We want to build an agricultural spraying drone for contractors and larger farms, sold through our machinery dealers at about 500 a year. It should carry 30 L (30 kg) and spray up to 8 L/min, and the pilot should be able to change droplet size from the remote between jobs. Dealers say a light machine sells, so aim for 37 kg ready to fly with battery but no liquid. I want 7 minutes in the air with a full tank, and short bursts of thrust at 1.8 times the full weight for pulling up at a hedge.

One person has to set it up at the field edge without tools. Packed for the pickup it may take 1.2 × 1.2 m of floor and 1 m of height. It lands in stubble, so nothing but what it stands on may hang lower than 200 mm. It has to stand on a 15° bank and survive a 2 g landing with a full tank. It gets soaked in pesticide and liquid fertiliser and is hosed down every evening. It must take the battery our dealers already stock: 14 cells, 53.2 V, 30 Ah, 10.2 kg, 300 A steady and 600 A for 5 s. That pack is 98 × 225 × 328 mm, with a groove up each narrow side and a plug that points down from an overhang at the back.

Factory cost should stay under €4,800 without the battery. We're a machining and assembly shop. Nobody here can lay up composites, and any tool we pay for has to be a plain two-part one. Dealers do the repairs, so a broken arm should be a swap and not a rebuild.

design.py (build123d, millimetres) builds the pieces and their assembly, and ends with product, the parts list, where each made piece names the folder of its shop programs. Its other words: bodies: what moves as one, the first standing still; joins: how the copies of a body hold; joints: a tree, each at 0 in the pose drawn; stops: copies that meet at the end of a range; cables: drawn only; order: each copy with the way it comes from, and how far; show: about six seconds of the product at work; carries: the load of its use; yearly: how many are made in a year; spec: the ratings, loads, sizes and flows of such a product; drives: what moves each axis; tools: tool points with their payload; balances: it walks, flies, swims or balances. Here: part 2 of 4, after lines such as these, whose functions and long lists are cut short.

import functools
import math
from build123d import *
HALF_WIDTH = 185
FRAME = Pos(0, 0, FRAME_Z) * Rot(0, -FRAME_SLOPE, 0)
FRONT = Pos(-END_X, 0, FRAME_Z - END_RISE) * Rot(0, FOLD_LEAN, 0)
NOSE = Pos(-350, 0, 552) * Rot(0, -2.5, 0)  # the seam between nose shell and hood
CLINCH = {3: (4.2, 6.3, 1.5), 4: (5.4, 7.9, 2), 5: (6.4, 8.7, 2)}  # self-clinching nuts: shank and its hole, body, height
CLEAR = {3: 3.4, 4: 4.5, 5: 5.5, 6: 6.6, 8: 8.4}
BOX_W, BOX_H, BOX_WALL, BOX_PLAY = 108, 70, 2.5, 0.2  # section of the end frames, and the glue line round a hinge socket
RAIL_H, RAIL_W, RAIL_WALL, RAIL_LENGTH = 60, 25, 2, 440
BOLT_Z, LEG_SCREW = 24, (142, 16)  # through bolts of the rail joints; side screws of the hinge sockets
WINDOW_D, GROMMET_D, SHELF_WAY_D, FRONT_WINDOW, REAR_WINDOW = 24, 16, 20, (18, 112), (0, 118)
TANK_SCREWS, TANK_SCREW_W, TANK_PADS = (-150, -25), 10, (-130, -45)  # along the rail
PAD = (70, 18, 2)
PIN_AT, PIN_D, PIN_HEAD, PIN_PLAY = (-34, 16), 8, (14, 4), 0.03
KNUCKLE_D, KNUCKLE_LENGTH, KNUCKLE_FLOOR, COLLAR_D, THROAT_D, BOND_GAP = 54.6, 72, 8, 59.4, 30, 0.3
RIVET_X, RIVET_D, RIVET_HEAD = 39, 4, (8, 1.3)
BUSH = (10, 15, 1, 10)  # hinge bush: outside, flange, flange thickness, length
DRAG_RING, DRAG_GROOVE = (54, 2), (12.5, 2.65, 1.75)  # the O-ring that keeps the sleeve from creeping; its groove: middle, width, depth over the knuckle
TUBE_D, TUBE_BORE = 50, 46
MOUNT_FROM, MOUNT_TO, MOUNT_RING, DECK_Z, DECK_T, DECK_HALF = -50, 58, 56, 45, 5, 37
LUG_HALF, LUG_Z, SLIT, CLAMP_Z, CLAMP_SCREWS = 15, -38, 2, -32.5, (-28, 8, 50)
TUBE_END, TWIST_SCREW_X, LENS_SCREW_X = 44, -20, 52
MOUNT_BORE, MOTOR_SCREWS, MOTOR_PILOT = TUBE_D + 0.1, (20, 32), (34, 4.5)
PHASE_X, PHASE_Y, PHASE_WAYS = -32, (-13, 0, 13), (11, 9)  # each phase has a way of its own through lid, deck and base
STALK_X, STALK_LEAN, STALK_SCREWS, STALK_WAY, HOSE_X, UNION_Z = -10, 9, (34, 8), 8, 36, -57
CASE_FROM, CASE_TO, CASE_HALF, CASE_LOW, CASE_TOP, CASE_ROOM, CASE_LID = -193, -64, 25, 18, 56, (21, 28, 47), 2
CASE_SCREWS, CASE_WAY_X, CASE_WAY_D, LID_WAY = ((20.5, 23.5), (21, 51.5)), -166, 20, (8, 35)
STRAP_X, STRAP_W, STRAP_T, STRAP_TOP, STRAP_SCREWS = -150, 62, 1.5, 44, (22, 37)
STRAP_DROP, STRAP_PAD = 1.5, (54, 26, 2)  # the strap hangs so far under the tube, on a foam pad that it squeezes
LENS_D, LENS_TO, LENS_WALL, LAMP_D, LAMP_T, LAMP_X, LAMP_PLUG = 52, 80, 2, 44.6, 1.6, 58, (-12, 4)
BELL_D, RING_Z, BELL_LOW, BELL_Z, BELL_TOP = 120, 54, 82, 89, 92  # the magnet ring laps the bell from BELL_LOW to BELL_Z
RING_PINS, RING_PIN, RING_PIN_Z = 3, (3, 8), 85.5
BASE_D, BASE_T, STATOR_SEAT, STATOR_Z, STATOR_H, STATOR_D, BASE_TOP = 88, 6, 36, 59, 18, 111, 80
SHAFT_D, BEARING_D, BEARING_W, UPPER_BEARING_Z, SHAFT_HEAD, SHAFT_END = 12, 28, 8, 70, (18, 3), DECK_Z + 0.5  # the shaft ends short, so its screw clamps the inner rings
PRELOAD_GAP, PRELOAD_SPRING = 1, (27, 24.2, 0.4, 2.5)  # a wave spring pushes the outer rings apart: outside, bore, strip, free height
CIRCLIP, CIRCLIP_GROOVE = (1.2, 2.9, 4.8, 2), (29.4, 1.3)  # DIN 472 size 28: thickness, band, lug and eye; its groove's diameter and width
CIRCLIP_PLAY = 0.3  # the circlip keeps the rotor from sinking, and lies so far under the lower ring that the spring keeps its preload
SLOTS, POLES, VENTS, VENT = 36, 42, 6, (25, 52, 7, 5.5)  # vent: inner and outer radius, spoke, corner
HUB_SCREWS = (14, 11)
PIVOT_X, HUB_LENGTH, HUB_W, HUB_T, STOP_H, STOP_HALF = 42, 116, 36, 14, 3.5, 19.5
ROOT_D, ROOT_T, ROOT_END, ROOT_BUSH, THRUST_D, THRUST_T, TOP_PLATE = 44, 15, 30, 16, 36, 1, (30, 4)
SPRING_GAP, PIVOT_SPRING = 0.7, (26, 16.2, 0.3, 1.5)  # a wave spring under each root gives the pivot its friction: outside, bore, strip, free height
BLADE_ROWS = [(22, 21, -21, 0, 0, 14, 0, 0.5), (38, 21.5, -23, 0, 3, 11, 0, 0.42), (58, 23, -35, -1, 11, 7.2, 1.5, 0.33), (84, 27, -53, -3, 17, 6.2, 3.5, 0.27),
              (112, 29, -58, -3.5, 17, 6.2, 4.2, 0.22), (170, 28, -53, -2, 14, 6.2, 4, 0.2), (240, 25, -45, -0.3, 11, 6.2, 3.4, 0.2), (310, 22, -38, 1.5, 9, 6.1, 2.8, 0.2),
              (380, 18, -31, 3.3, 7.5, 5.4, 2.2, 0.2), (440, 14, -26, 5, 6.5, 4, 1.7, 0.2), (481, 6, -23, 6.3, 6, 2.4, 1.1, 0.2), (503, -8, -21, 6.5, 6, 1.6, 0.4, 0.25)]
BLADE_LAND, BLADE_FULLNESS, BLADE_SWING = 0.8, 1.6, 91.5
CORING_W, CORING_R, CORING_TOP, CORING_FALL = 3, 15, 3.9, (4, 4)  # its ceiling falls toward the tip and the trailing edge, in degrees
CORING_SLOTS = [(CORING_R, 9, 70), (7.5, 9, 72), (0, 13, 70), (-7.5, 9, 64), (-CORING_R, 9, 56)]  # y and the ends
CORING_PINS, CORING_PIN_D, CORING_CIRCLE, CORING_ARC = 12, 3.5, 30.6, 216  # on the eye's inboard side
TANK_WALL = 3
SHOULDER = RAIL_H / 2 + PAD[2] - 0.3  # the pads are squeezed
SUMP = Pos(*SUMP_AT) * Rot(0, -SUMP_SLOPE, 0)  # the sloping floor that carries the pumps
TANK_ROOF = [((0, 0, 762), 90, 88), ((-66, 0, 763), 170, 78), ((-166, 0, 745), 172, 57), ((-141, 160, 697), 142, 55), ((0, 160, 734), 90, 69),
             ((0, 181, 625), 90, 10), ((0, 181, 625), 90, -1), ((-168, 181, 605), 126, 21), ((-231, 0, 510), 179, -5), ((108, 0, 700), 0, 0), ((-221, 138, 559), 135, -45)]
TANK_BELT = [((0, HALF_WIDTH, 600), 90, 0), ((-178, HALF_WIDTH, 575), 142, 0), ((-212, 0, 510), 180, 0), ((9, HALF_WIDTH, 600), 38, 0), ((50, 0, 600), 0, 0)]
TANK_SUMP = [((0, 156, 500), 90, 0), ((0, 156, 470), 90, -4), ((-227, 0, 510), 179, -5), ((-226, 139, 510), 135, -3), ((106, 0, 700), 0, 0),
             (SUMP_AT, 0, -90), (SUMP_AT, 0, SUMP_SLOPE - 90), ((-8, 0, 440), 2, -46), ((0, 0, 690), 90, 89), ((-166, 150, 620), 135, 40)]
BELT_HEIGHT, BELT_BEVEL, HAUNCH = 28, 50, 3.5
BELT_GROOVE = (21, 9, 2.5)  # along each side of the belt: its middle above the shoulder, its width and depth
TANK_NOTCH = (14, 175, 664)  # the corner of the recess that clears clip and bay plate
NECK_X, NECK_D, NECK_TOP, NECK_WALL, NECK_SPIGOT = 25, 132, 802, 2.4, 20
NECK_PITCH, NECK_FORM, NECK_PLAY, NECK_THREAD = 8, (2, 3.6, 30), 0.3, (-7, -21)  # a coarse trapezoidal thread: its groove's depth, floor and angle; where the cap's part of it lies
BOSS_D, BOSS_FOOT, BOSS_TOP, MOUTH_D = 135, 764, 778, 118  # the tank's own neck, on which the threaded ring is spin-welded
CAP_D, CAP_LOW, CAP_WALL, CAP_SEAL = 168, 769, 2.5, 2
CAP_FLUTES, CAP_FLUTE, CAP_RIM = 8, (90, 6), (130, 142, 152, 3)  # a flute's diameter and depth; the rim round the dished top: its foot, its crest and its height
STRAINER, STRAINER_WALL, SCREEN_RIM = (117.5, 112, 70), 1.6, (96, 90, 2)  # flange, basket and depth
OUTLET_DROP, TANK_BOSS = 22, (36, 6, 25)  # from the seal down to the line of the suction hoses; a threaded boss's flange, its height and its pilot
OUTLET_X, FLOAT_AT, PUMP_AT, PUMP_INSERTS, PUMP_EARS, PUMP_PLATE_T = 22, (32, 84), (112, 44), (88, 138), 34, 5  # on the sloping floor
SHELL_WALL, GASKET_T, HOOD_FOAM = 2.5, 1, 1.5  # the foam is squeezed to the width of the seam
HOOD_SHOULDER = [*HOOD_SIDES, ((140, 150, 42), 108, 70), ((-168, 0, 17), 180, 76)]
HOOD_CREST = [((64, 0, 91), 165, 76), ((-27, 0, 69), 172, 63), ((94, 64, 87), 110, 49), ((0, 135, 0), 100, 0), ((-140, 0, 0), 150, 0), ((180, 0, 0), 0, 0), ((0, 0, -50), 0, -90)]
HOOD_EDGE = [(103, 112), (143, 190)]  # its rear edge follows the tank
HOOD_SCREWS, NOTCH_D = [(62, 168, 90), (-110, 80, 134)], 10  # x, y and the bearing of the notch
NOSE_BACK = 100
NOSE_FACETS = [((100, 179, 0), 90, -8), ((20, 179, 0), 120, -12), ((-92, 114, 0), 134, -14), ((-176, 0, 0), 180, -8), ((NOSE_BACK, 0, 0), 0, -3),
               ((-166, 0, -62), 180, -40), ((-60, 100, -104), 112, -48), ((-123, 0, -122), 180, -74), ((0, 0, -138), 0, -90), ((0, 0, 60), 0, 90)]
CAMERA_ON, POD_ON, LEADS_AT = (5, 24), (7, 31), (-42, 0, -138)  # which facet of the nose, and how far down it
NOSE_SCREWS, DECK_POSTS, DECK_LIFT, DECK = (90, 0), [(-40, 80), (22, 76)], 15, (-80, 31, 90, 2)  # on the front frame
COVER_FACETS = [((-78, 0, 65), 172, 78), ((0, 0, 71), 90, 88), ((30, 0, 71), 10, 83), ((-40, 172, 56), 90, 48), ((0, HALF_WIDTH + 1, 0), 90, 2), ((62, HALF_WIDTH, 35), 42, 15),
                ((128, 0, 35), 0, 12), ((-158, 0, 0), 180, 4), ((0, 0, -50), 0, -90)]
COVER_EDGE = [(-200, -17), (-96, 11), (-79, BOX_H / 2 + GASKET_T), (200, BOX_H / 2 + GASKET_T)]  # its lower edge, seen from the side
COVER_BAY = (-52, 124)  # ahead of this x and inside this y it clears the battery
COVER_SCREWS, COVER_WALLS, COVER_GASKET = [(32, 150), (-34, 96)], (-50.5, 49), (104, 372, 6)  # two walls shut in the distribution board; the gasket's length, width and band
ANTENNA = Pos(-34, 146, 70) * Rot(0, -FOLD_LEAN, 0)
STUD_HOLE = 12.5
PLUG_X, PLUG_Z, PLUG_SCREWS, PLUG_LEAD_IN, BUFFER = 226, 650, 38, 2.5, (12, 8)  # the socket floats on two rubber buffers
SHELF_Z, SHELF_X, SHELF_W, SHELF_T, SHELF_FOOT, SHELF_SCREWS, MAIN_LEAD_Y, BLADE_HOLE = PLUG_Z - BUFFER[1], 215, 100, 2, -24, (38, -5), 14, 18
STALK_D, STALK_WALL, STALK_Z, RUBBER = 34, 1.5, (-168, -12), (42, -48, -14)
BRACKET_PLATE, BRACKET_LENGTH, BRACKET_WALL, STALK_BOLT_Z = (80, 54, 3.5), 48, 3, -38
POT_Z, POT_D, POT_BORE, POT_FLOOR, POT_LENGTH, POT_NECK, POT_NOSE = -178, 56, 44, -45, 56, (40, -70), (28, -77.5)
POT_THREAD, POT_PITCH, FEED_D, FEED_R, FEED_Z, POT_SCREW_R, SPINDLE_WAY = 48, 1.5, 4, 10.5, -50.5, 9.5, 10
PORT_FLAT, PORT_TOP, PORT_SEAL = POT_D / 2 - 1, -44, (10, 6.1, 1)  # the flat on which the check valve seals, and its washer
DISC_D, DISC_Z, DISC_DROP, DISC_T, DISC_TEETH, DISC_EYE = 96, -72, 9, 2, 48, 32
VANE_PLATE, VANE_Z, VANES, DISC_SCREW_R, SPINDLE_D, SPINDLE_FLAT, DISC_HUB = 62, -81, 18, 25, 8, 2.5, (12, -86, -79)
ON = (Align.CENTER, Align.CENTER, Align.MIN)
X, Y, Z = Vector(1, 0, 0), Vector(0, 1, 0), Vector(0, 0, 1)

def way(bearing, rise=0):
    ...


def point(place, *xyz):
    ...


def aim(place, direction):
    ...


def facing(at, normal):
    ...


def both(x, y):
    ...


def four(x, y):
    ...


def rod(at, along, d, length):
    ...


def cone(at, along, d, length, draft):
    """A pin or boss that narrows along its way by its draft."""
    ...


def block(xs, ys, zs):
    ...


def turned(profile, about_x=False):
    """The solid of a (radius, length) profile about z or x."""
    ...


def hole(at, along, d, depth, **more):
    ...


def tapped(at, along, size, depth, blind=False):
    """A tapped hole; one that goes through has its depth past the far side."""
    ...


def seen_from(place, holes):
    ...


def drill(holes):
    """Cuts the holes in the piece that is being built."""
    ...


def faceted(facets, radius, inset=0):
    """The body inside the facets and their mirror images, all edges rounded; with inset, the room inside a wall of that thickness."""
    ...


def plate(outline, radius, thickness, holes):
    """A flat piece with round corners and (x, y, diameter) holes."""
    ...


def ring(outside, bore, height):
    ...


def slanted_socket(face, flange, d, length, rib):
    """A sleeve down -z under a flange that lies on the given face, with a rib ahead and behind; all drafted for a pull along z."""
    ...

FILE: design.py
def case_section():
    half, floor, ceiling = CASE_ROOM
    with BuildSketch() as section:
        with Locations((0, (CASE_LOW + CASE_TOP) / 2)):
            RectangleRounded(2 * CASE_HALF, CASE_TOP - CASE_LOW, 2)
        Circle(TUBE_D / 2, mode=Mode.SUBTRACT)
        with Locations((0, (floor + ceiling) / 2)):
            RectangleRounded(2 * half, ceiling - floor, 1, mode=Mode.SUBTRACT)
        with Locations((0, CASE_TOP)), GridLocations(6, 0, 6, 1):
            RectangleRounded(3.6, 12, 1.2, mode=Mode.SUBTRACT)  # cooling fins
    return section.sketch


def case_holes():
    holes = [tapped((x, s * y, z), X * way_in, 3, 8, blind=True) for x, way_in in ((CASE_FROM, 1), (CASE_TO, -1)) for y, z in CASE_SCREWS for s in (-1, 1)]
    holes += [tapped((STRAP_X + e * STRAP_SCREWS[0], s * CASE_HALF, STRAP_SCREWS[1]), -Y * s, 4, 6) for e in (-1, 1) for s in (-1, 1)]
    return holes + [hole((CASE_WAY_X, 0, CASE_LOW), Z, CASE_WAY_D, 12)]


@functools.cache
def make_controller_case():
    with BuildPart() as case:
        extrude(Plane.YZ.offset(CASE_FROM) * case_section(), CASE_TO - CASE_FROM)
        drill(case_holes())
    return case.part


@functools.cache
def case_lid(lead_hole):
    with BuildPart() as lid:
        with BuildSketch():
            with Locations((0, (CASE_LOW + CASE_TOP) / 2)):
                RectangleRounded(2 * CASE_HALF, CASE_TOP - CASE_LOW, 2)
            Circle(TUBE_D / 2 + 0.3, mode=Mode.SUBTRACT)
            with Locations(*[(s * y, z) for y, z in CASE_SCREWS for s in (-1, 1)]):
                Circle(CLEAR[3] / 2, mode=Mode.SUBTRACT)
            if lead_hole:
                with Locations(*[(y, LID_WAY[1]) for y in PHASE_Y]):
                    Circle(LID_WAY[0] / 2, mode=Mode.SUBTRACT)
        extrude(amount=CASE_LID)
    return lid.part


def make_inner_lid():
    return case_lid(False)


def make_outer_lid():
    return case_lid(True)


@functools.cache
def make_controller_strap():
    with BuildPart() as strap:
        with BuildSketch(Plane.YZ):
            for r, mode in ((TUBE_D / 2 + STRAP_T, Mode.ADD), (TUBE_D / 2, Mode.SUBTRACT)):
                with Locations((0, -STRAP_DROP)):
                    Circle(r, mode=mode)
                    Rectangle(2 * r, STRAP_TOP + STRAP_DROP, align=(Align.CENTER, Align.MIN), mode=mode)
        extrude(amount=STRAP_W / 2, both=True)
        drill([hole((s * STRAP_SCREWS[0], -30, STRAP_SCREWS[1]), Y, CLEAR[4], 60) for s in (-1, 1)])
    return strap.part


def lens_holes():
    return [hole((s * TUBE_D / 2, 0, LENS_SCREW_X), -X * s, 3.1, 4) for s in (-1, 1)]


@functools.cache
def lens_moulding():
    """z runs out along the arm."""
    skirt, rim = TUBE_D / 2 - 0.3, MOUNT_TO + 4
    inside = skirt - LENS_WALL
    with BuildPart() as lens:
        with BuildSketch(Plane.XZ):
            with BuildLine():
                Polyline((LENS_D / 2 - 0.1, rim), (LENS_D / 2, MOUNT_TO), (skirt, MOUNT_TO), (skirt - 0.15, TUBE_END + 1), (inside, TUBE_END + 1),
                         (inside - 0.2, LAMP_X + LAMP_T), (inside - 1.2, LAMP_X + LAMP_T), (inside - 1.3, rim + 2))
                TangentArc((0, LENS_TO), (LENS_D / 2 - 0.1, rim), tangent=(1, 0))
                Line((0, LENS_TO), (0, LENS_TO - LENS_WALL))
                TangentArc((0, LENS_TO - LENS_WALL), (inside - 1.3, rim + 2), tangent=(1, 0))
            make_face()
        revolve(axis=Axis.Z)
    return lens.part


@functools.cache
def make_lamp_lens():
    with BuildPart() as lens:
        add(lens_moulding())
        drill(lens_holes())
    return lens.part


def make_lamp_board():
    with BuildPart() as board:
        Cylinder(LAMP_D / 2, LAMP_T, align=ON)
    return board.part


# ================================================================ motor and propeller
BASE_OUTSIDE = [(STATOR_SEAT / 2 - 0.5, BASE_TOP), (STATOR_SEAT / 2 - 0.03, BASE_TOP - 1), (STATOR_SEAT / 2 - 0.03, STATOR_Z), (STATOR_SEAT / 2 + 3, STATOR_Z),
                (STATOR_SEAT / 2 + 3, DECK_Z + BASE_T), (BASE_D / 2 - 1, DECK_Z + BASE_T), (BASE_D / 2, DECK_Z + BASE_T - 1)]
SEAT_R = (BEARING_D - 0.02) / 2  # an N7 seat: the upper ring stays tight until the base is 50 K warmer
SLIDE_R, PILOT_R, PILOT_Z = (BEARING_D + 0.02) / 2, (MOTOR_PILOT[0] - 0.06) / 2, DECK_Z - MOTOR_PILOT[1]  # the lower ring slides under the spring
BASE_PILOT = [(PILOT_R - 0.6, PILOT_Z), (PILOT_R, PILOT_Z + 0.6), (PILOT_R, DECK_Z), (BASE_D / 2, DECK_Z)]
BASE_INSIDE = [(SLIDE_R + 0.5, PILOT_Z), (SLIDE_R, PILOT_Z + 0.5), (SLIDE_R, UPPER_BEARING_Z - 1), (SEAT_R, UPPER_BEARING_Z - 0.5), (SEAT_R, UPPER_BEARING_Z + BEARING_W),
               (12, UPPER_BEARING_Z + BEARING_W), (12, BASE_TOP)]
CIRCLIP_Z = DECK_Z - CIRCLIP_PLAY - CIRCLIP[0]


def base_holes():
    return [tapped((x, y, DECK_Z), Z, 4, BASE_T + 2) for x, y in four(*MOTOR_SCREWS)] + [hole((PHASE_X - 1.5, y, DECK_Z), Z, PHASE_WAYS[1], BASE_T + 1) for y in PHASE_Y]


@functools.cache
def make_motor_base():
    with BuildPart() as base:
        add(turned([*BASE_OUTSIDE, *BASE_PILOT[::-1], *BASE_INSIDE]))
        add(rod((0, 0, CIRCLIP_Z), Z, *CIRCLIP_GROOVE), mode=Mode.SUBTRACT)
        drill(base_holes())
    return base.part


INNER_SPACER = (16, SHAFT_D + 0.1, UPPER_BEARING_Z - DECK_Z - BEARING_W)
SPACER = (BEARING_D - 0.1, 24, INNER_SPACER[2] - PRELOAD_GAP)


def make_outer_spacer():
    return ring(*SPACER)


def make_inner_spacer():
    return ring(*INNER_SPACER)


BELL_BOSS_Z = UPPER_BEARING_Z + BEARING_W
SHAFT_PROFILE = [(SHAFT_D / 2 - 0.5, SHAFT_END), (SHAFT_D / 2, SHAFT_END + 0.5), (SHAFT_D / 2, BELL_BOSS_Z), (SHAFT_D / 2 + 0.02, BELL_BOSS_Z + 0.4), (SHAFT_D / 2 + 0.02, BELL_TOP),
                 (SHAFT_HEAD[0] / 2 - 0.02, BELL_TOP), (SHAFT_HEAD[0] / 2 - 0.02, BELL_TOP + SHAFT_HEAD[1])]


def shaft_hole():
    return tapped((0, 0, SHAFT_END), Z, 6, 12, blind=True)


@functools.cache
def make_motor_shaft():
    with BuildPart() as shaft:
        add(turned([(0, SHAFT_END), *SHAFT_PROFILE, (0, BELL_TOP + SHAFT_HEAD[1])]))
        drill([shaft_hole()])
    return shaft.part


BELL_UNDERSIDE = [(8.25, BELL_BOSS_Z), (8.25, BELL_LOW), (BELL_D / 2 - 2.05, BELL_LOW), (BELL_D / 2 - 1.55, BELL_LOW + 0.5), (BELL_D / 2 - 1.55, BELL_Z), (BELL_D / 2, BELL_Z)]
BELL_CROWN = [(BELL_D / 2 - 3, BELL_TOP), (BELL_D / 2, BELL_TOP - 2)]


def bell_vent():
    inner, outer, spoke, corner = VENT
    with BuildSketch() as vent:
        Circle(outer)
        Circle(inner, mode=Mode.SUBTRACT)
        tip = spoke / 2 / math.sin(math.pi / VENTS)
        Polygon((tip, 0), *[(tip + 80 * math.cos(math.pi / VENTS), s * 80 * math.sin(math.pi / VENTS)) for s in (-1, 1)], align=None, mode=Mode.INTERSECT)
        fillet(vent.vertices(), corner)
    return vent.sketch


def ring_pin_holes():
    """Through the magnet ring into every second spoke of the bell."""
    outward = [way(360 * k / RING_PINS + 180 / VENTS) for k in range(RING_PINS)]
    return [hole(out * BELL_D / 2 + Z * RING_PIN_Z, -out, RING_PIN[0], RING_PIN[1] + 0.5, blind=True) for out in outward]


@functools.cache
def make_motor_bell():
    with BuildPart() as bell:
        add(turned([(SHAFT_D / 2, BELL_BOSS_Z + 0.5), (SHAFT_D / 2 + 0.5, BELL_BOSS_Z), *BELL_UNDERSIDE, *BELL_CROWN[::-1], (SHAFT_D / 2 + 0.5, BELL_TOP), (SHAFT_D / 2, BELL_TOP - 0.5)]))
        with BuildSketch(Plane.XY.offset(BELL_TOP)), PolarLocations(0, VENTS):
            add(bell_vent())
        extrude(amount=-15, mode=Mode.SUBTRACT)
        drill([*[tapped((x, y, BELL_TOP), -Z, 4, 12) for x, y in four(*HUB_SCREWS)], *ring_pin_holes()])
    return bell.part


@functools.cache
def make_propeller_hub():
    with BuildPart() as hub:
        with BuildSketch():
            SlotOverall(HUB_LENGTH, HUB_W)
        extrude(amount=HUB_T)
        Box(2 * STOP_HALF, HUB_W, HUB_T + STOP_H, align=ON)  # the folded blades stop against it
        with Locations(*[(x, y, HUB_T + STOP_H) for x, y in four(*HUB_SCREWS)]):
            CounterBoreHole(CLEAR[4] / 2, 4, 4.5)
        drill([hole((0, 0, 0), Z, SHAFT_HEAD[0], 20), *[tapped((s * PIVOT_X, 0, HUB_T), -Z, 8, HUB_T + 2) for s in (-1, 1)]])
    return hub.part


@functools.cache
def make_hub_plate():
    with BuildPart() as top:
        with BuildSketch():
            SlotCenterToCenter(2 * PIVOT_X, TOP_PLATE[0])
            with Locations((-PIVOT_X, 0), (PIVOT_X, 0)):
                Circle(CLEAR[8] / 2, mode=Mode.SUBTRACT)
        extrude(amount=TOP_PLATE[1])
    return top.part


BLADE_BUSH = (ROOT_BUSH - 0.2, 8.1, ROOT_T + 2 * THRUST_T + SPRING_GAP)


def make_blade_bush():
    return ring(*BLADE_BUSH)


def blade_point(row, along, side):
    """A point of the section, from the leading (0) to the trailing edge (1), on the upper (1) or lower side (-1) or on the camber line (0)."""
    x, lead, trail, height, pitch, thickness, camber, peak = row
    y = lead + (trail - lead) * along
    middle = height + (y - (lead + trail) / 2) * math.tan(math.radians(pitch)) + 4 * camber * along * (1 - along)
    drop = math.sqrt(along / peak) * ((1 - along) / (1 - peak)) ** ((1 - peak) / peak / 2)
    shape = 1 - max(0, 1 - drop) ** BLADE_FULLNESS
    return Vector(x, y, middle + side * (BLADE_LAND + (thickness - BLADE_LAND) * shape) / 2)


def blade_coring():
    with BuildPart() as cores:
        with BuildSketch(Plane.XY.offset(-ROOT_T / 2 - 1)):
            with PolarLocations(CORING_CIRCLE / 2, CORING_PINS, start_angle=180 - CORING_ARC / 2, angular_range=CORING_ARC, endpoint=True):
                Circle(CORING_PIN_D / 2)
            for y, start, end in CORING_SLOTS:
                SlotCenterPoint(((start + end) / 2, y), (end, y), CORING_W)
        extrude(amount=ROOT_T / 2 + 1 + CORING_TOP, taper=1)
        split(bisect_by=Plane((ROOT_END, 0, CORING_TOP), z_dir=aim(Rot(CORING_FALL[1], CORING_FALL[0], 0), Z)), keep=Keep.BOTTOM)
    return cores.part


@functools.cache
def make_blade_ccw():
    spots = [0, 0.03, 0.1, 0.22, 0.38, 0.55, 0.72, 0.87, 1]
    sections = []
    for row in BLADE_ROWS:
        upper, lower = ([blade_point(row, s, side) for s in spots] for side in (1, -1))
        curves = [Edge.make_spline(points, parameters=[math.sqrt(s) for s in spots]) for points in (upper, lower)]
        sections.append(Face(Wire([curves[0], Edge.make_line(upper[-1], lower[-1]), curves[1], Edge.make_line(lower[0], upper[0])])))
    with BuildPart() as blade:
        loft(sections)
        with BuildSketch():
            Circle(ROOT_D / 2)
            Rectangle(ROOT_END, ROOT_D, align=(Align.MIN, Align.CENTER))
        extrude(amount=ROOT_T / 2, both=True, taper=1)
        Cylinder(ROOT_BUSH / 2, ROOT_T, mode=Mode.SUBTRACT)
        add(blade_coring(), mode=Mode.SUBTRACT)
    return blade.part


@functools.cache
def make_blade_cw():
    with BuildPart() as blade:
        add(mirror(make_blade_ccw(), about=Plane.XZ, mode=Mode.PRIVATE))
    return blade.part


# ================================================================ tank
def along_rails(at, bearing, rise):
    """A facet that is given in the axes of the sloping frame."""
    out = aim(FRAME, way(bearing, rise))
    return tuple(point(FRAME, *at)), round(math.degrees(math.atan2(out.Y, out.X)), 6), math.degrees(math.asin(out.Z))


def level(w, rise):
    """A facet parallel to the rails, w above their middle, that looks up (1) or down (-1)."""
    return along_rails((0, 0, w), 0, 90 * rise)


def tank_inserts():
    """Mouths of the brass inserts, z looking out of the tank."""
    sides = [FRAME * facing((x, s * (HALF_WIDTH - RAIL_W), TANK_SCREW_W), Y * s) for s in (-1, 1) for x in TANK_SCREWS]
    return sides + [SUMP * facing((x, 0, 0), -Z) for x in PUMP_INSERTS]


@functools.cache
def tank_body(inset=0):
    x, y, z = TANK_NOTCH
    notch = faceted([((x, 25, 0), 142, 0), ((300, 0, 0), 0, 0), ((0, 55, 0), 90, 0), ((0, 25, z), 90, 50), ((0, 0, 400), 0, -90)], 8, -inset)
    bevel = along_rails((0, HALF_WIDTH, SHOULDER + BELT_HEIGHT - 6), 90, BELT_BEVEL)
    haunch = [along_rails((0, TANK_SUMP[0][0][1] + HAUNCH, SHOULDER), 90, -45), ((0, 168, 0), 90, 0), ((-194, 162, 560), 142, 0), ((-208, 0, 510), 180, 0),
              ((25, 162, 600), 38, 0), ((45, 0, 600), 0, 0), level(SHOULDER + 12, 1), level(SHOULDER - 20, -1)]
    neck, foot, top = BOSS_D / 2 - inset, BOSS_FOOT - 0.41 * inset, BOSS_TOP - inset
    lead_in = 0 if inset else 1.2
    pocket = rod((0, 0, 1), -Z, 6 + 2 * inset, 11.5 + inset)
    pocket = pocket.fillet(inset, [pocket.edges().sort_by(Axis.Z)[0]]) if inset else pocket + cone((0, 0, 1), -Z, 8 + 2 * lead_in, 3, 45)
    with BuildPart() as body:
        add(faceted([*TANK_ROOF, level(SHOULDER + 6, -1)], 10, inset))
        with Locations((0, y + 25, 0), (0, -y - 25, 0)):
            add(notch, mode=Mode.SUBTRACT)
        add(faceted([*TANK_BELT, bevel, level(SHOULDER, -1), level(SHOULDER + BELT_HEIGHT + 4, 1)], 7, inset))
        add(faceted(haunch, 4, inset))
        middle, width, depth = BELT_GROOVE
        radius = width ** 2 / 8 / depth + depth / 2
        for s in (-1, 1):
            add(FRAME * rod((-RAIL_LENGTH / 2, s * (HALF_WIDTH + radius - depth), SHOULDER + middle), X, 2 * (radius + inset), 260), mode=Mode.SUBTRACT)
        add(faceted(TANK_SUMP, 16, inset))
        with Locations((NECK_X, 0, 0)):
            add(turned([(0, foot - 20), (neck + 5, foot - 20), (neck + 5, foot - 5), (neck, foot), (neck, top - lead_in), (neck - max(lead_in, 1), top), (0, top)]))
        for at in tank_inserts()[:4]:  # pads that bear on the rails
            add(at * turned([(0, -inset), (11 - 0.4 * inset, -inset), (19 - 1.4 * inset, -8), (19 - 1.4 * inset, -12), (0, -12)]))
        for at in tank_inserts():
            add(at * pocket, mode=Mode.SUBTRACT)
    return body.part


def tank_holes():
    return [hole(point(SUMP, *at, 0), aim(SUMP, Z), TANK_BOSS[2], 6) for at in ((OUTLET_X, 0), FLOAT_AT)]


def make_tank():
    with BuildPart() as tank:
        add(tank_body())
        add(tank_body(TANK_WALL), mode=Mode.SUBTRACT)
        drill([hole((NECK_X, 0, BOSS_TOP), -Z, MOUTH_D, TANK_WALL + 1), *tank_holes()])
    return tank.part


RING_SEAT, NECK_CORE = BOSS_TOP - NECK_TOP, NECK_D / 2 - NECK_FORM[0]
RING_OUTSIDE = [(NECK_CORE - 0.6, 0), (NECK_CORE - 0.1, -0.5), (NECK_CORE - 0.1, NECK_THREAD[0]), (NECK_D / 2, NECK_THREAD[0] - 1.5),
                (NECK_D / 2, RING_SEAT + 2), (NECK_D / 2 + 0.2, RING_SEAT + 1.5), (NECK_D / 2 + 0.2, RING_SEAT)]  # a land at the foot stands just over the crests
RING_START = RING_SEAT - NECK_PITCH  # where the ring's groove starts on +x; the cap's ridge bears on its upper flank
CAP_START = RING_START - NECK_PITCH / 2 + 0.18


def neck_groove(floor_r, outward, start):
    """The turns of the filler's thread groove, which opens outward (1) or inward (-1) from its floor."""
    depth, floor, angle = NECK_FORM
    mouth_r, mouth = floor_r + outward * (depth + 0.5), floor + 2 * (depth + 0.5) * math.tan(math.radians(angle / 2))
    section = Face(Wire.make_polygon([(floor_r, 0, -floor / 2), (mouth_r, 0, -mouth / 2), (mouth_r, 0, mouth / 2), (floor_r, 0, floor / 2)]))
    turn = Solid.sweep(section, Wire([Edge.make_helix(NECK_PITCH, NECK_PITCH, floor_r)]), is_frenet=True)
    return [Pos(0, 0, start + k * NECK_PITCH) * turn for k in range(4)]


def neck_ring(outside):
    """z = 0 on the sealing land. The outer skirt carries the thread and stands on the tank; the inner one enters its mouth."""
    skirt, inner, low = NECK_CORE - NECK_WALL, MOUTH_D / 2, RING_SEAT - NECK_SPIGOT
    return turned([*outside, (skirt + 0.25, RING_SEAT), (skirt, -4), (inner + 0.15, -4), (inner - 0.25, low), (inner - NECK_WALL, low), (inner - NECK_WALL + 0.4, 0)])


def make_neck_ring():
    with BuildPart() as neck:
        add(neck_ring(RING_OUTSIDE))
        for turn in neck_groove(NECK_CORE, 1, RING_START):
            add(turn, mode=Mode.SUBTRACT)
    return neck.part


def cap_body(inset=0):
    """z = 0 at the top of the neck."""
    (foot, inner, outer, height), (flute, depth) = CAP_RIM, CAP_FLUTE
    top, low, r = CAP_SEAL + CAP_WALL - inset, CAP_LOW - NECK_TOP, CAP_D / 2 - inset
    rim = [(outer / 2 - 0.55 * inset, top + height), (inner / 2 + 0.25 * inset, top + height), (foot / 2 + 0.25 * inset, top)]
    with BuildPart() as body:
        add(turned([(0, low), (r, low), (r - 0.8, top - 9 + 0.7 * inset), *rim, (0, top)]))
        with PolarLocations(CAP_D / 2 - depth + flute / 2, CAP_FLUTES, start_angle=180 / CAP_FLUTES):
            add(cone((0, 0, top + height + 1), -Z, flute + 2 * inset, top + height - low + 2, 1.5), mode=Mode.SUBTRACT)
    return body.part


CAP_CORE, CAP_ROOT = NECK_CORE + NECK_PLAY, NECK_D / 2 + NECK_PLAY
CAP_RELIEF = (NECK_THREAD[0], NECK_THREAD[0] + 6)  # the thread runs out into it
CAP_INSIDE = [(CAP_ROOT, NECK_THREAD[1]), (CAP_CORE, NECK_THREAD[1] + 1.5), (CAP_CORE, CAP_RELIEF[0]), (CAP_ROOT + 0.1, CAP_RELIEF[0]), (CAP_ROOT + 0.1, CAP_RELIEF[1]),
              (CAP_CORE, CAP_RELIEF[1]), (CAP_CORE, CAP_SEAL + 1)]


def filler_cap(inside):
    with BuildPart() as cap:
        add(cap_body())
        add(cap_body(CAP_WALL), mode=Mode.SUBTRACT)
        add(turned([*inside, (CAP_ROOT + 2.3, CAP_SEAL + 2.2), (CAP_ROOT + 2.05, NECK_THREAD[1])]))
        with Locations((0, 0, CAP_SEAL + CAP_WALL)):  # the stem of the vent valve, and the air holes under its umbrella
            Hole(3, CAP_WALL + 1)
            with PolarLocations(5.6, 6):
                Hole(1, CAP_WALL + 1)
    return cap.part


def make_filler_cap():
    with BuildPart() as cap:
        add(filler_cap(CAP_INSIDE))
        for turn in neck_groove(CAP_ROOT, -1, CAP_START):
            add(turn, mode=Mode.SUBTRACT)
    return cap.part


CAP_GASKET = (2 * CAP_CORE + 0.8, STRAINER[0] + 1, 1.5 * CAP_SEAL)  # closed-cell EPDM, so that a hand can squeeze it by a third


def make_cap_gasket():
    return ring(*CAP_GASKET)


def make_filler_strainer():
    flange, basket, depth = STRAINER
    with BuildPart() as strainer:
        add(turned([(0, -depth), (basket / 2 - 6, -depth), (basket / 2, 0), (flange / 2, 0), (flange / 2, STRAINER_WALL), (basket / 2 - 1.5, STRAINER_WALL),
                    (basket / 2 - 7.5, STRAINER_WALL - depth), (0, STRAINER_WALL - depth)]))
        with BuildSketch(Plane.XY.offset(-depth)):
            for radius, count in ((35, 48), (16, 18)):
                with PolarLocations(radius, count):
                    Rectangle(15, 1.6)
        extrude(amount=2, mode=Mode.SUBTRACT)
    return strainer.part


def make_tank_pad():
    return plate(four(PAD[0] / 2, PAD[1] / 2), 3, PAD[2], [])


PUMP_BEARING = math.degrees(math.atan2(PUMP_AT[1], PUMP_AT[0] - OUTLET_X))  # each pump's inlet looks at the tank's outlet
PUMPS = {s: Pos(PUMP_AT[0], s * PUMP_AT[1], -PUMP_PLATE_T) * Rot(0, 0, s * PUMP_BEARING) for s in (-1, 1)}


def pump_ears():
    return [tapped(point(pump, 0, s * PUMP_EARS, PUMP_PLATE_T), Z, 4, PUMP_PLATE_T + 2) for pump in PUMPS.values() for s in (-1, 1)]


def pump_blank():
    outline = [(PUMP_AT[0] + x, y) for x, y in four(PUMP_EARS, PUMP_AT[1] + PUMP_EARS + 5)]
    return plate(outline, 8, PUMP_PLATE_T, [*[(x, 0, CLEAR[5]) for x in PUMP_INSERTS], *[(x, y, 36) for x, y in both(*PUMP_AT)]])


def make_pump_plate():
    with BuildPart() as bracket:
        add(pump_blank())
        drill(pump_ears())
    return bracket.part


# ================================================================ nose and rear cover
def screw_notch(x, y, bearing, z, grow=0):
    """A drafted recess for a screw head, open toward its bearing."""
    with BuildPart() as notch:
        with BuildSketch(Plane.XY.offset(z - grow)), Locations(Pos(x, y) * Rot(0, 0, bearing) * Pos(15, 0)):
            SlotCenterToCenter(30, NOTCH_D + 2 * grow)
        extrude(amount=70, taper=-2)
    return notch.part


def hood_screws():
    return [(x, s * y, s * bearing) for x, y, bearing in HOOD_SCREWS for s in (-1, 1)]


@functools.cache
def hood_body(inset=0):
    with BuildPart() as body:
        add(faceted(HOOD_SHOULDER, 12, inset))
        add(faceted(HOOD_CREST, 24, inset))
        for x, y, bearing in hood_screws():
            add(screw_notch(x, y, bearing, GASKET_T + SHELL_WALL, inset), mode=Mode.SUBTRACT)
        split(bisect_by=Plane.XY.offset(GASKET_T), keep=Keep.TOP)
    return body.part


def make_nose_hood():
    with BuildPart() as hood:
        add(hood_body())
        add(hood_body(SHELL_WALL), mode=Mode.SUBTRACT)
        with BuildPart(mode=Mode.PRIVATE) as wall:  # closes the electronics bay toward the tank
            with BuildSketch(Plane.XZ):
                Polygon((NOSE_BACK - 1.8, GASKET_T), (NOSE_BACK, GASKET_T), (NOSE_BACK + 0.9, 100), (NOSE_BACK - 2.7, 100), align=None)
            extrude(amount=200, both=True)
            add(hood_body(SHELL_WALL / 2), mode=Mode.INTERSECT)
        add(wall.part)
        with BuildSketch():
            Polygon(*[(x, -y) for x, y in HOOD_EDGE[::-1]], *HOOD_EDGE, *both(250, 190), align=None)
        extrude(amount=120, taper=-0.6, mode=Mode.SUBTRACT)
        drill([hole((x, y, GASKET_T), Z, CLEAR[4], SHELL_WALL + 0.5) for x, y, _ in hood_screws()])
    return hood.part


@functools.cache
def nose_body(inset=0):
    with BuildPart() as body:
        add(faceted(NOSE_FACETS, 16, inset))
        with Locations(NOSE.inverse() * FRONT * Pos(-BOX_W / 2 - inset, 0, BOX_H / 2 + inset)):
            Box(300, 500, 300, align=(Align.MIN, Align.CENTER, Align.MAX), mode=Mode.SUBTRACT)
        split(bisect_by=Plane.XY, keep=Keep.BOTTOM)
    return body.part


def on_facet(number, down):
    """A seat on the nose's middle line, z looking out."""
    at, bearing, rise = NOSE_FACETS[number]
    return Plane(Vector(at) + way(bearing, rise - 90) * down, x_dir=Y, z_dir=way(bearing, rise)).location


def nose_holes():
    tray = [hole((x, y, BOX_H / 2), Z, d, SHELL_WALL + 1) for spot, d in [(FRONT_WINDOW, WINDOW_D), *[(p, CLEAR[4]) for p in DECK_POSTS]] for x, y in both(*spot)]
    tray += [hole((-BOX_W / 2, s * NOSE_SCREWS[0], NOSE_SCREWS[1]), -X, CLEAR[4], SHELL_WALL + 1) for s in (-1, 1)]
    tray += [hole((-BOX_W / 2, y, z), -X, 11.5, SHELL_WALL + 1) for y, z in four(*LEG_SCREW)]  # clear of the screw heads there
    seats = [hole(on_facet(*seat).position, -aim(on_facet(*seat), Z), STUD_HOLE, SHELL_WALL + 1) for seat in (CAMERA_ON, POD_ON)]
    return seen_from(FRONT.inverse() * NOSE, tray) + seats + [hole(LEADS_AT, Z, GROMMET_D, SHELL_WALL + 1), *[hole((x, y, GASKET_T), -Z, 5, 9) for x, y, _ in hood_screws()]]

@functools.cache
def nose_moulding():
    with BuildPart() as shell:
        add(nose_body())
        add(faceted(NOSE_FACETS, 16, -2.5) & block((-300, 300), (-300, 300), (-SHELL_WALL, 0)))  # lip for the gasket
        add(nose_body(SHELL_WALL), mode=Mode.SUBTRACT)
        for x, y, bearing in hood_screws():
            with BuildPart(mode=Mode.PRIVATE) as boss:
                add(cone((x, y, -70), Z, 10.5, 70 + GASKET_T, 0.6))
                with BuildSketch(Plane.XY.offset(-70)), Locations(Pos(x, y) * Rot(0, 0, bearing) * Pos(10, 0)):
                    Rectangle(20, 3.4)
                extrude(amount=69, taper=0.6)
                add(nose_body(SHELL_WALL / 2) + rod((x, y, -1), Z, 12, 3), mode=Mode.INTERSECT)
            add(boss.part)
            add([cone((x, y, GASKET_T), -Z, 4.9, 12, 0.6), cone((x, y, GASKET_T), -Z, 4.9, 60, 0.6) & nose_body(SHELL_WALL)], mode=Mode.SUBTRACT)
    return shell.part


def make_nose_shell():
    with BuildPart() as shell:
        add(nose_moulding())
        drill(nose_holes())
    return shell.part


def make_hood_gasket():
    rim = [(NOSE_BACK, 179), (20, 179), (-92.5, 114), (-176, 33)]
    with BuildPart() as gasket:
        with BuildSketch() as band:
            Polygon(*rim, *[(x, -y) for x, y in rim[::-1]], align=None)
            fillet(band.vertices(), 16)
            offset(amount=2)
            offset(amount=-5.5, mode=Mode.SUBTRACT)
        extrude(amount=HOOD_FOAM)
    return gasket.part


def make_avionics_deck():
    front, back, half, thick = DECK
    holes = [(x, y, CLEAR[4]) for post in DECK_POSTS for x, y in both(*post)]
    return plate([(back, half), (front + 20, half), (front, half - 20), (front, 20 - half), (front + 20, -half), (back, -half)], 6, thick, holes)


def antenna_seats():
    return [Pos(0, y, 0) * ANTENNA for y in (-2 * ANTENNA.position.Y, 0)]


def cover_screws():
    return [spot for screw in COVER_SCREWS for spot in both(*screw)]


def under_cover_edge():
    with BuildPart() as below:
        with BuildSketch(Plane.XZ):
            Polygon(*COVER_EDGE, (COVER_EDGE[-1][0], -80), (COVER_EDGE[0][0], -80), align=None)
        extrude(amount=250, both=True)
    return below.part


@functools.cache
def cover_body(inset=0):
    x, y = COVER_BAY
    with BuildPart() as body:
        add(faceted(COVER_FACETS, 12, inset))
        for seat in antenna_seats():
            add(split(cone(seat.position - Z * 20, Z, 58 - 2 * inset, 30, 5), Plane(seat * Pos(0, 0, -inset)), Keep.BOTTOM, mode=Mode.PRIVATE))
        add(faceted([((x, 0, 35), 0, -2), ((0, y, 0), 90, -1), ((-300, 0, 0), 180, 0), ((0, 0, 150), 0, 90), ((0, 0, -150), 0, -90)], 6, -inset), mode=Mode.SUBTRACT)
        for at in cover_screws():  # wells for the screws
            add(cone((*at, BOX_H / 2 + SHELL_WALL - inset), Z, NOTCH_D + 2 * inset, 45, -1.5), mode=Mode.SUBTRACT)
        add(under_cover_edge(), mode=Mode.SUBTRACT)
    return body.part


def cover_holes():
    return [hole(seat.position, -aim(seat, Z), STUD_HOLE, SHELL_WALL + 1) for seat in antenna_seats()]


@functools.cache
def cover_moulding():
    low = BOX_H / 2 + GASKET_T
    with BuildPart() as cover:
        add(cover_body())
        add(cover_body(SHELL_WALL), mode=Mode.SUBTRACT)
        with BuildPart(mode=Mode.PRIVATE) as walls:
            with BuildSketch(Plane.XZ), Locations(*[(x, 0) for x in COVER_WALLS]):
                Polygon((-0.7, low), (0.7, low), (1.1, 75), (-1.1, 75), align=None)
            extrude(amount=200, both=True)
            add(cover_body(SHELL_WALL / 2), mode=Mode.INTERSECT)
        add(walls.part)
        add([rod((*at, BOX_H / 2), Z, NOTCH_D, GASKET_T + 1) for at in cover_screws()])  # the screws' wells stand on the frame, and set the gasket's squeeze
        drill([hole((*at, BOX_H / 2), Z, CLEAR[4], SHELL_WALL + 0.5) for at in cover_screws()])
    return cover.part


def make_rear_cover():
    with BuildPart() as cover:
        add(cover_moulding())
        drill(cover_holes())
    return cover.part


def make_cover_gasket():
    length, width, band = COVER_GASKET
    with BuildPart() as gasket:
        with BuildSketch():
            RectangleRounded(length, width, 2)
            RectangleRounded(length - 2 * band, width - 2 * band, 2, mode=Mode.SUBTRACT)
        extrude(amount=HOOD_FOAM)
    return gasket.part


# ================================================================ atomiser
STALK = Pos(STALK_X, 0, LUG_Z) * Rot(0, STALK_LEAN, 0)
STALK_FACE = Rot(0, -STALK_LEAN, 0)


def stalk_bolt(d):
    return hole((0, -d / 2, STALK_BOLT_Z), Y, 4.2, d + 1)


def bracket_holes():
    half = RUBBER[0] / 2 + BRACKET_WALL
    bolt = [hole((0, s * half, STALK_BOLT_Z), -Y * s, 4.2, 6) for s in (-1, 1)]
    return bolt + [hole(point(STALK_FACE, x, y, 0), -aim(STALK_FACE, Z), CLEAR[4], BRACKET_PLATE[2] + 0.5) for x, y in four(*STALK_SCREWS)]


@functools.cache
def bracket_moulding():
    with BuildPart() as bracket:
        add(slanted_socket(STALK_FACE, BRACKET_PLATE, RUBBER[0] + 2 * BRACKET_WALL - 1, BRACKET_LENGTH, 2))
        seat = split(cone((0, 0, -BRACKET_LENGTH), Z, RUBBER[0], BRACKET_LENGTH, 0.6), Plane(STALK_FACE * Pos(0, 0, -BRACKET_PLATE[2])), Keep.BOTTOM, mode=Mode.PRIVATE)
        add([seat, cone((0, 0, -6), Z, 14, 12, 2)], mode=Mode.SUBTRACT)
    return bracket.part


@functools.cache
def make_stalk_bracket():
    with BuildPart() as bracket:
        add(bracket_moulding())
        drill(bracket_holes())
    return bracket.part


def make_stalk_bush():
    with BuildPart() as bush:
        with Locations((0, 0, RUBBER[1])):
            add(ring(RUBBER[0], STALK_D - 1, RUBBER[2] - RUBBER[1]))
        drill([stalk_bolt(RUBBER[0])])
    return bush.part


def stalk_holes():
    return [stalk_bolt(STALK_D), hole((0, -STALK_D / 2, STALK_Z[0] + 9), Y, 4.2, STALK_D + 1)]


def make_stalk():
    with BuildPart() as stalk:
        with Locations((0, 0, STALK_Z[0])):
            add(ring(STALK_D, STALK_D - 2 * STALK_WALL, STALK_Z[1] - STALK_Z[0]))
        drill(stalk_holes())
    return stalk.part


LID_TOP = STALK_Z[0] - POT_Z
LID_SPIGOT = [(STALK_D / 2 - STALK_WALL - 1, LID_TOP + 18), (STALK_D / 2 - STALK_WALL - 0.1, LID_TOP + 17), (STALK_D / 2 - STALK_WALL - 0.1, LID_TOP), (STALK_D / 2 + 1, LID_TOP), (POT_D / 2, 3)]
LID_THREAD = [(POT_THREAD / 2 - 1, -10), (POT_THREAD / 2, -9), (POT_THREAD / 2, -2.5), (POT_THREAD / 2 - 1.2, -2.5), (POT_THREAD / 2 - 1.2, 0), (POT_D / 2, 0)]
LID_BORE = 20


def lid_holes():
    return [tapped((0, s * (STALK_D / 2 - STALK_WALL), LID_TOP + 9), -Y * s, 4, 8) for s in (-1, 1)]


def make_atomiser_lid():
    with BuildPart() as lid:
        add(turned([(LID_BORE / 2, LID_TOP + 18), *LID_SPIGOT, *LID_THREAD[::-1], (LID_BORE / 2, -10)]))
        drill(lid_holes())
    return lid.part


POT_OUTSIDE = [(POT_NOSE[0] / 2 - 1, POT_NOSE[1]), (POT_NOSE[0] / 2, POT_NOSE[1] + 1), (POT_NOSE[0] / 2, POT_NECK[1]), (POT_NECK[0] / 2, POT_NECK[1]),
               (POT_NECK[0] / 2, -POT_LENGTH - 3), (POT_D / 2 - 1, -POT_LENGTH), (POT_D / 2, 1 - POT_LENGTH)]
POT_INSIDE = [(POT_THREAD / 2 + 0.7, 0), (POT_THREAD / 2, -0.7), (POT_THREAD / 2, -11), (POT_THREAD / 2 + 0.3, -11), (POT_THREAD / 2 + 0.3, -14), (POT_BORE / 2, -14), (POT_BORE / 2, POT_FLOOR)]


POT_SCREW_Z = POT_FLOOR - 12


def feed_passage():
    return [tapped((PORT_FLAT, 0, FEED_Z), -X, 6, 8, blind=True), hole((PORT_FLAT, 0, FEED_Z), -X, FEED_D, PORT_FLAT - FEED_R, blind=True),
            hole((FEED_R, 0, POT_NOSE[1]), Z, FEED_D, FEED_Z - POT_NOSE[1], blind=True)]


def make_atomiser_shell():
    with BuildPart() as pot:
        add(turned([(SPINDLE_WAY / 2, POT_NOSE[1]), *POT_OUTSIDE, (POT_D / 2, 0), *POT_INSIDE, (SPINDLE_WAY / 2, POT_FLOOR)]))
        add(block((PORT_FLAT, POT_D), (-POT_D, POT_D), (POT_NOSE[1], PORT_TOP)), mode=Mode.SUBTRACT)
        drill(feed_passage())
        drill([hole((0, s * POT_SCREW_R, POT_NOSE[1]), Z, d, to - POT_NOSE[1]) for s in (-1, 1) for d, to in ((6, POT_SCREW_Z), (CLEAR[3], POT_FLOOR + 1))])
    return pot.part


def disc_screws():
    return [way(120 * k + 60) * DISC_SCREW_R for k in range(3)]


def make_upper_disc():
    rim, knee = DISC_Z - DISC_DROP - DISC_T, VANE_PLATE / 2 + 1
    with BuildPart() as disc:
        add(turned([(DISC_EYE / 2, DISC_Z), (knee + 0.5, DISC_Z), (DISC_D / 2, rim + 1.5), (DISC_D / 2, rim), (DISC_D / 2 - 1.2, rim), (knee, DISC_Z - DISC_T), (DISC_EYE / 2, DISC_Z - DISC_T)]))
        with BuildSketch(Plane.XY.offset(DISC_Z)), PolarLocations(DISC_D / 2, DISC_TEETH):
            Polygon((-2, 0.5), (-2, -0.5), (0.5, -2), (0.5, 2), align=None)
        extrude(amount=-12, mode=Mode.SUBTRACT)
        for at in disc_screws():
            add(cone(at + Z * (DISC_Z - 1), -Z, 5.2, DISC_Z - 1 - VANE_Z, 1))
            add(rod(at + Z * VANE_Z, Z, 1.7, 6), mode=Mode.SUBTRACT)
    return disc.part


def make_vane_disc():
    d, low, high = DISC_HUB
    with BuildPart() as disc:
        add([rod((0, 0, VANE_Z), -Z, VANE_PLATE, DISC_T), rod((0, 0, low), Z, d, high - low)])
        with BuildSketch(Plane.XY.offset(VANE_Z)):
            with BuildLine(mode=Mode.PRIVATE) as curve:
                RadiusArc((DISC_EYE / 2 + 1, -3), (VANE_PLATE / 2 - 1.5, 4), 20)
            with PolarLocations(0, VANES):
                SlotArc(curve.line.edge(), 1.3)
            with Locations(*disc_screws()):
                Circle(4, mode=Mode.SUBTRACT)
        extrude(amount=DISC_Z - DISC_T - VANE_Z)
        add(rod((0, 0, low), Z, SPINDLE_D + 0.05, 10) & block((-SPINDLE_FLAT - 0.03, SPINDLE_FLAT + 0.03), (-5, 5), (low, high)), mode=Mode.SUBTRACT)
        drill([hole(at + Z * VANE_Z, -Z, 2.4, 3) for at in disc_screws()])
    return disc.part


# ================================================================ bought parts
CAP_HEADS = {3: (5.5, 2.5), 4: (7, 3), 5: (8.5, 4), 6: (10, 5)}  # ISO 4762: head and key
BUTTON_HEADS = {3: (5.7, 1.65, 2), 4: (7.6, 2.2, 2.5), 5: (9.5, 2.75, 3), 6: (10.5, 3.3, 4), 8: (14, 4.4, 5)}  # ISO 7380: head, its height and key
NUTS = {4: (7, 3.2, 5), 5: (8, 4.7, 6.2)}  # ISO 10511: across flats, hexagon and whole height


def hexagon(flats, z, height):
    with BuildPart() as prism:
        with BuildSketch(Plane.XY.offset(z)):
            RegularPolygon(flats / 2, 6, major_radius=False)
        extrude(amount=height)
    return prism.part


def shank(d, length):
    return [(0, -length), (0.4 * d, -length), (d / 2, 0.1 * d - length), (d / 2, 0)]


@functools.cache
def make_cap_screw(d, length):
    head, key = CAP_HEADS[d]
    return turned([*shank(d, length), (head / 2, 0), (head / 2, 0.9 * d), (0.45 * head, d), (0, d)]) - hexagon(key, 0.45 * d, d)


@functools.cache
def make_button_screw(d, length):
    head, height, key = BUTTON_HEADS[d]
    return turned([*shank(d, length), (head / 2, 0), (head / 2, 0.15 * height), (0.43 * head, 0.55 * height), (0.65 * key, height), (0, height)]) - hexagon(key, 0.35 * height, d)


@functools.cache
def make_tapping_screw(d, length):
    head, height = 1.9 * d, 0.83 * d
    screw = turned([(0, -length), (0.1 * d, -length), (d / 2, 0.8 * d - length), (d / 2, 0), (head / 2, 0), (head / 2, 0.58 * height), (0.33 * head, height), (0, height)])
    return screw - [Pos(0, 0, height) * Rot(0, 0, turn) * Box(d, 0.22 * d, height) for turn in (0, 90)]


@functools.cache
def make_lock_nut(d):
    flats, body, height = NUTS[d]
    return hexagon(flats, 0, body) + rod((0, 0, 0), Z, 0.93 * flats, height) - rod((0, 0, 0), Z, d, height)


def make_thin_nut():
    return hexagon(18, 0, 6) - rod((0, 0, 0), Z, 12, 6)


def make_dome_nut():
    return hexagon(8, 0, 4) + turned([(0, 4), (3.8, 4), (3.8, 6.2), (2.9, 8.7), (1.2, 9.8), (0, 10)]) - rod((0, 0, 0), Z, 5, 6)


def make_clinch_nut(d):
    stem, body, height = CLINCH[d]
    return turned([(d / 2, -0.9), (stem / 2, -0.9), (stem / 2, 0), (body / 2, 0), (body / 2, height), (d / 2, height)])


@functools.cache
def make_insert(d, length):
    return turned([(d / 2, 0), (d / 2 + 0.5, 0), (d / 2 + 0.5, -length), (d / 2, -length)])


def make_blind_rivet():
    """As set, through cup and tube."""
    (head, height), r, grip = RIVET_HEAD, RIVET_D / 2, (KNUCKLE_D - TUBE_BORE) / 2 + 0.1
    return turned([(1, height), (r, height), (head / 2, 0.4), (head / 2, 0), (r, 0), (r, -grip), (r + 0.8, -grip - 0.8), (r + 0.8, -grip - 2), (r, -grip - 3), (0, -grip - 3), (0, 0), (1, 0)])


def make_drag_ring():
    bore, cord = DRAG_RING
    return Torus((bore + cord) / 2, cord / 2)


def make_e_clip():
    return ring(14, 7, 0.9) - block((0, 8), (-3.1, 3.1), (0, 1))


def make_circlip():
    """As it sits in its groove."""
    (thick, band, lug, eye), r = CIRCLIP, CIRCLIP_GROOVE[0] / 2
    eyes = [way(s * 25) * (r - lug / 2 - 0.1) for s in (-1, 1)]
    with BuildPart() as circlip:
        with BuildSketch():
            Circle(r)
            Circle(r - band, mode=Mode.SUBTRACT)
            Polygon((0, 0), *[(2 * at.X, 2 * at.Y) for at in eyes], align=None, mode=Mode.SUBTRACT)
            with Locations(*eyes):
                Circle(lug / 2 - 0.1)
                Circle(eye / 2, mode=Mode.SUBTRACT)
        extrude(amount=thick)
    return circlip.part


@functools.cache
def make_standoff(d, length, stud):
    """Hexagon spacer, male below and female above."""
    return hexagon(1.75 * d, 0, length) + rod((0, 0, 0), -Z, d, stud) - rod((0, 0, length), -Z, d, min(length - 1, 8))


def make_bearing_inner():
    return ring(17.1, SHAFT_D, BEARING_W)


def make_bearing_outer():
    return turned([(8.6, 0.3), (12, 0.3), (12, 0), (BEARING_D / 2, 0), (BEARING_D / 2, BEARING_W), (12, BEARING_W), (12, BEARING_W - 0.3), (8.6, BEARING_W - 0.3)])


def make_hinge_bush():
    d, flange, t, length = BUSH
    return turned([(PIN_D / 2 + 0.015, t), (flange / 2, t), (flange / 2, 0), (d / 2 + 0.02, 0), (d / 2 + 0.02, t - length), (PIN_D / 2 + 0.015, t - length)])


@functools.cache
def make_grommet(hole_d, wall, bore):
    r = hole_d / 2
    return turned([(bore / 2, -1.5), (r, -1.5), (r + 1.2, -0.5), (r + 1.2, 0), (r, 0), (r, wall), (r + 2, wall), (r + 2, wall + 1.5), (bore / 2, wall + 1.5)])


def make_case_bushing():
    r = CASE_WAY_D / 2
    return turned([(r - 1.3, -8), (r - 0.2, -8), (r + 0.2, -6), (r + 0.2, 0), (r + 2, 0), (r + 2, 1.2), (r - 1.3, 1.2)])


def make_strap_pad():
    length, width, thick = STRAP_PAD
    with BuildPart() as pad:
        with BuildSketch(Plane.YZ), Locations((0, -STRAP_DROP)):
            Circle(TUBE_D / 2)
            Circle(TUBE_D / 2 - thick, mode=Mode.SUBTRACT)
            Rectangle(width, TUBE_D, align=(Align.CENTER, Align.MAX), mode=Mode.INTERSECT)
        extrude(amount=length / 2, both=True)
    return pad.part


def make_hose_sleeve():
    return ring(11.4, 8.4, 15)


def make_lead_sleeve():
    return ring(STALK_WAY + 0.3, 4.8, 15)


def make_stator_core():
    with BuildPart() as core:
        with BuildSketch(Plane.XY.offset(STATOR_Z)):
            Circle(STATOR_D / 2)
            Circle(STATOR_D / 2 - 1.5, mode=Mode.SUBTRACT)
            with PolarLocations(STATOR_D / 2, SLOTS, start_angle=180 / SLOTS):
                Rectangle(5, 2.2, mode=Mode.SUBTRACT)
            with PolarLocations(47.25, SLOTS):
                Rectangle(15, 3.6)
            Circle(41)
            Circle(37, mode=Mode.SUBTRACT)
            with PolarLocations(29.5, 6, start_angle=30):
                Rectangle(17, 4)
            Circle(STATOR_SEAT / 2 + 4)
            Circle(STATOR_SEAT / 2, mode=Mode.SUBTRACT)
        extrude(amount=STATOR_H)
    return core.part


def make_stator_winding():
    with BuildPart() as coil:
        with BuildSketch(Plane.YZ.offset(41.5)), Locations((0, STATOR_Z + STATOR_H / 2)):
            RectangleRounded(7, STATOR_H + 6, 3)
            Rectangle(3.6, STATOR_H, mode=Mode.SUBTRACT)
        extrude(amount=12)
    with BuildPart() as winding:
        with Locations((0, 0, STATOR_Z - 4)):
            add(ring(88, 58, 1.6))  # the ring that gathers the phases
        with PolarLocations(0, SLOTS):
            add(coil.part)
    return winding.part


def make_magnet_ring():
    with BuildPart() as rotor:
        with Locations((0, 0, RING_Z)):
            add(ring(BELL_D, BELL_D - 3, BELL_Z - RING_Z))
        with BuildSketch(Plane.XY.offset(STATOR_Z - 1)), PolarLocations(BELL_D / 2 - 2.6, POLES):
            Rectangle(2.6, 7)
        extrude(amount=STATOR_H + 2)
        drill(ring_pin_holes())
    return rotor.part


def make_ring_pin():
    d, length = RING_PIN
    r = d / 2 + 0.02
    return turned([(0.9, 0), (r, 0), (r, 0.5 - length), (r - 0.2, -length), (0.9, -length)])


def make_speed_controller():
    """Heat spreader and power stage under the case's ceiling; the capacitors hang below the board."""
    half, floor, ceiling = CASE_ROOM
    with BuildPart() as unit:
        add(block((CASE_FROM + 8, CASE_TO - 8), (1.5 - half, half - 1.5), (ceiling - 4.5, ceiling - 2.9)))
        add(block((CASE_FROM + 40, CASE_TO - 14), (-17, 17), (ceiling - 3, ceiling - 0.1)))
        for y in (-12, 0, 12):
            add(rod((-148, y, ceiling - 9.3), X, 10, 32))
        add([block((CASE_WAY_X - 9, CASE_WAY_X + 9), (-9, 9), (ceiling - 8, ceiling - 4.5)), block((-90, -76), (-17, 17), (floor + 2, ceiling - 4.5))])
    return unit.part


SOCKET_BLADES = [Pos(PLUG_X, s * MAIN_LEAD_Y, PLUG_Z + 4) for s in (-1, 1)]
PLUG_NOSE, SOCKET_FLOOR, SOCKET_TOP, PLUG_ROOF = (14, 52), PLUG_Z + 8, PLUG_Z + 24, PLUG_Z + 26
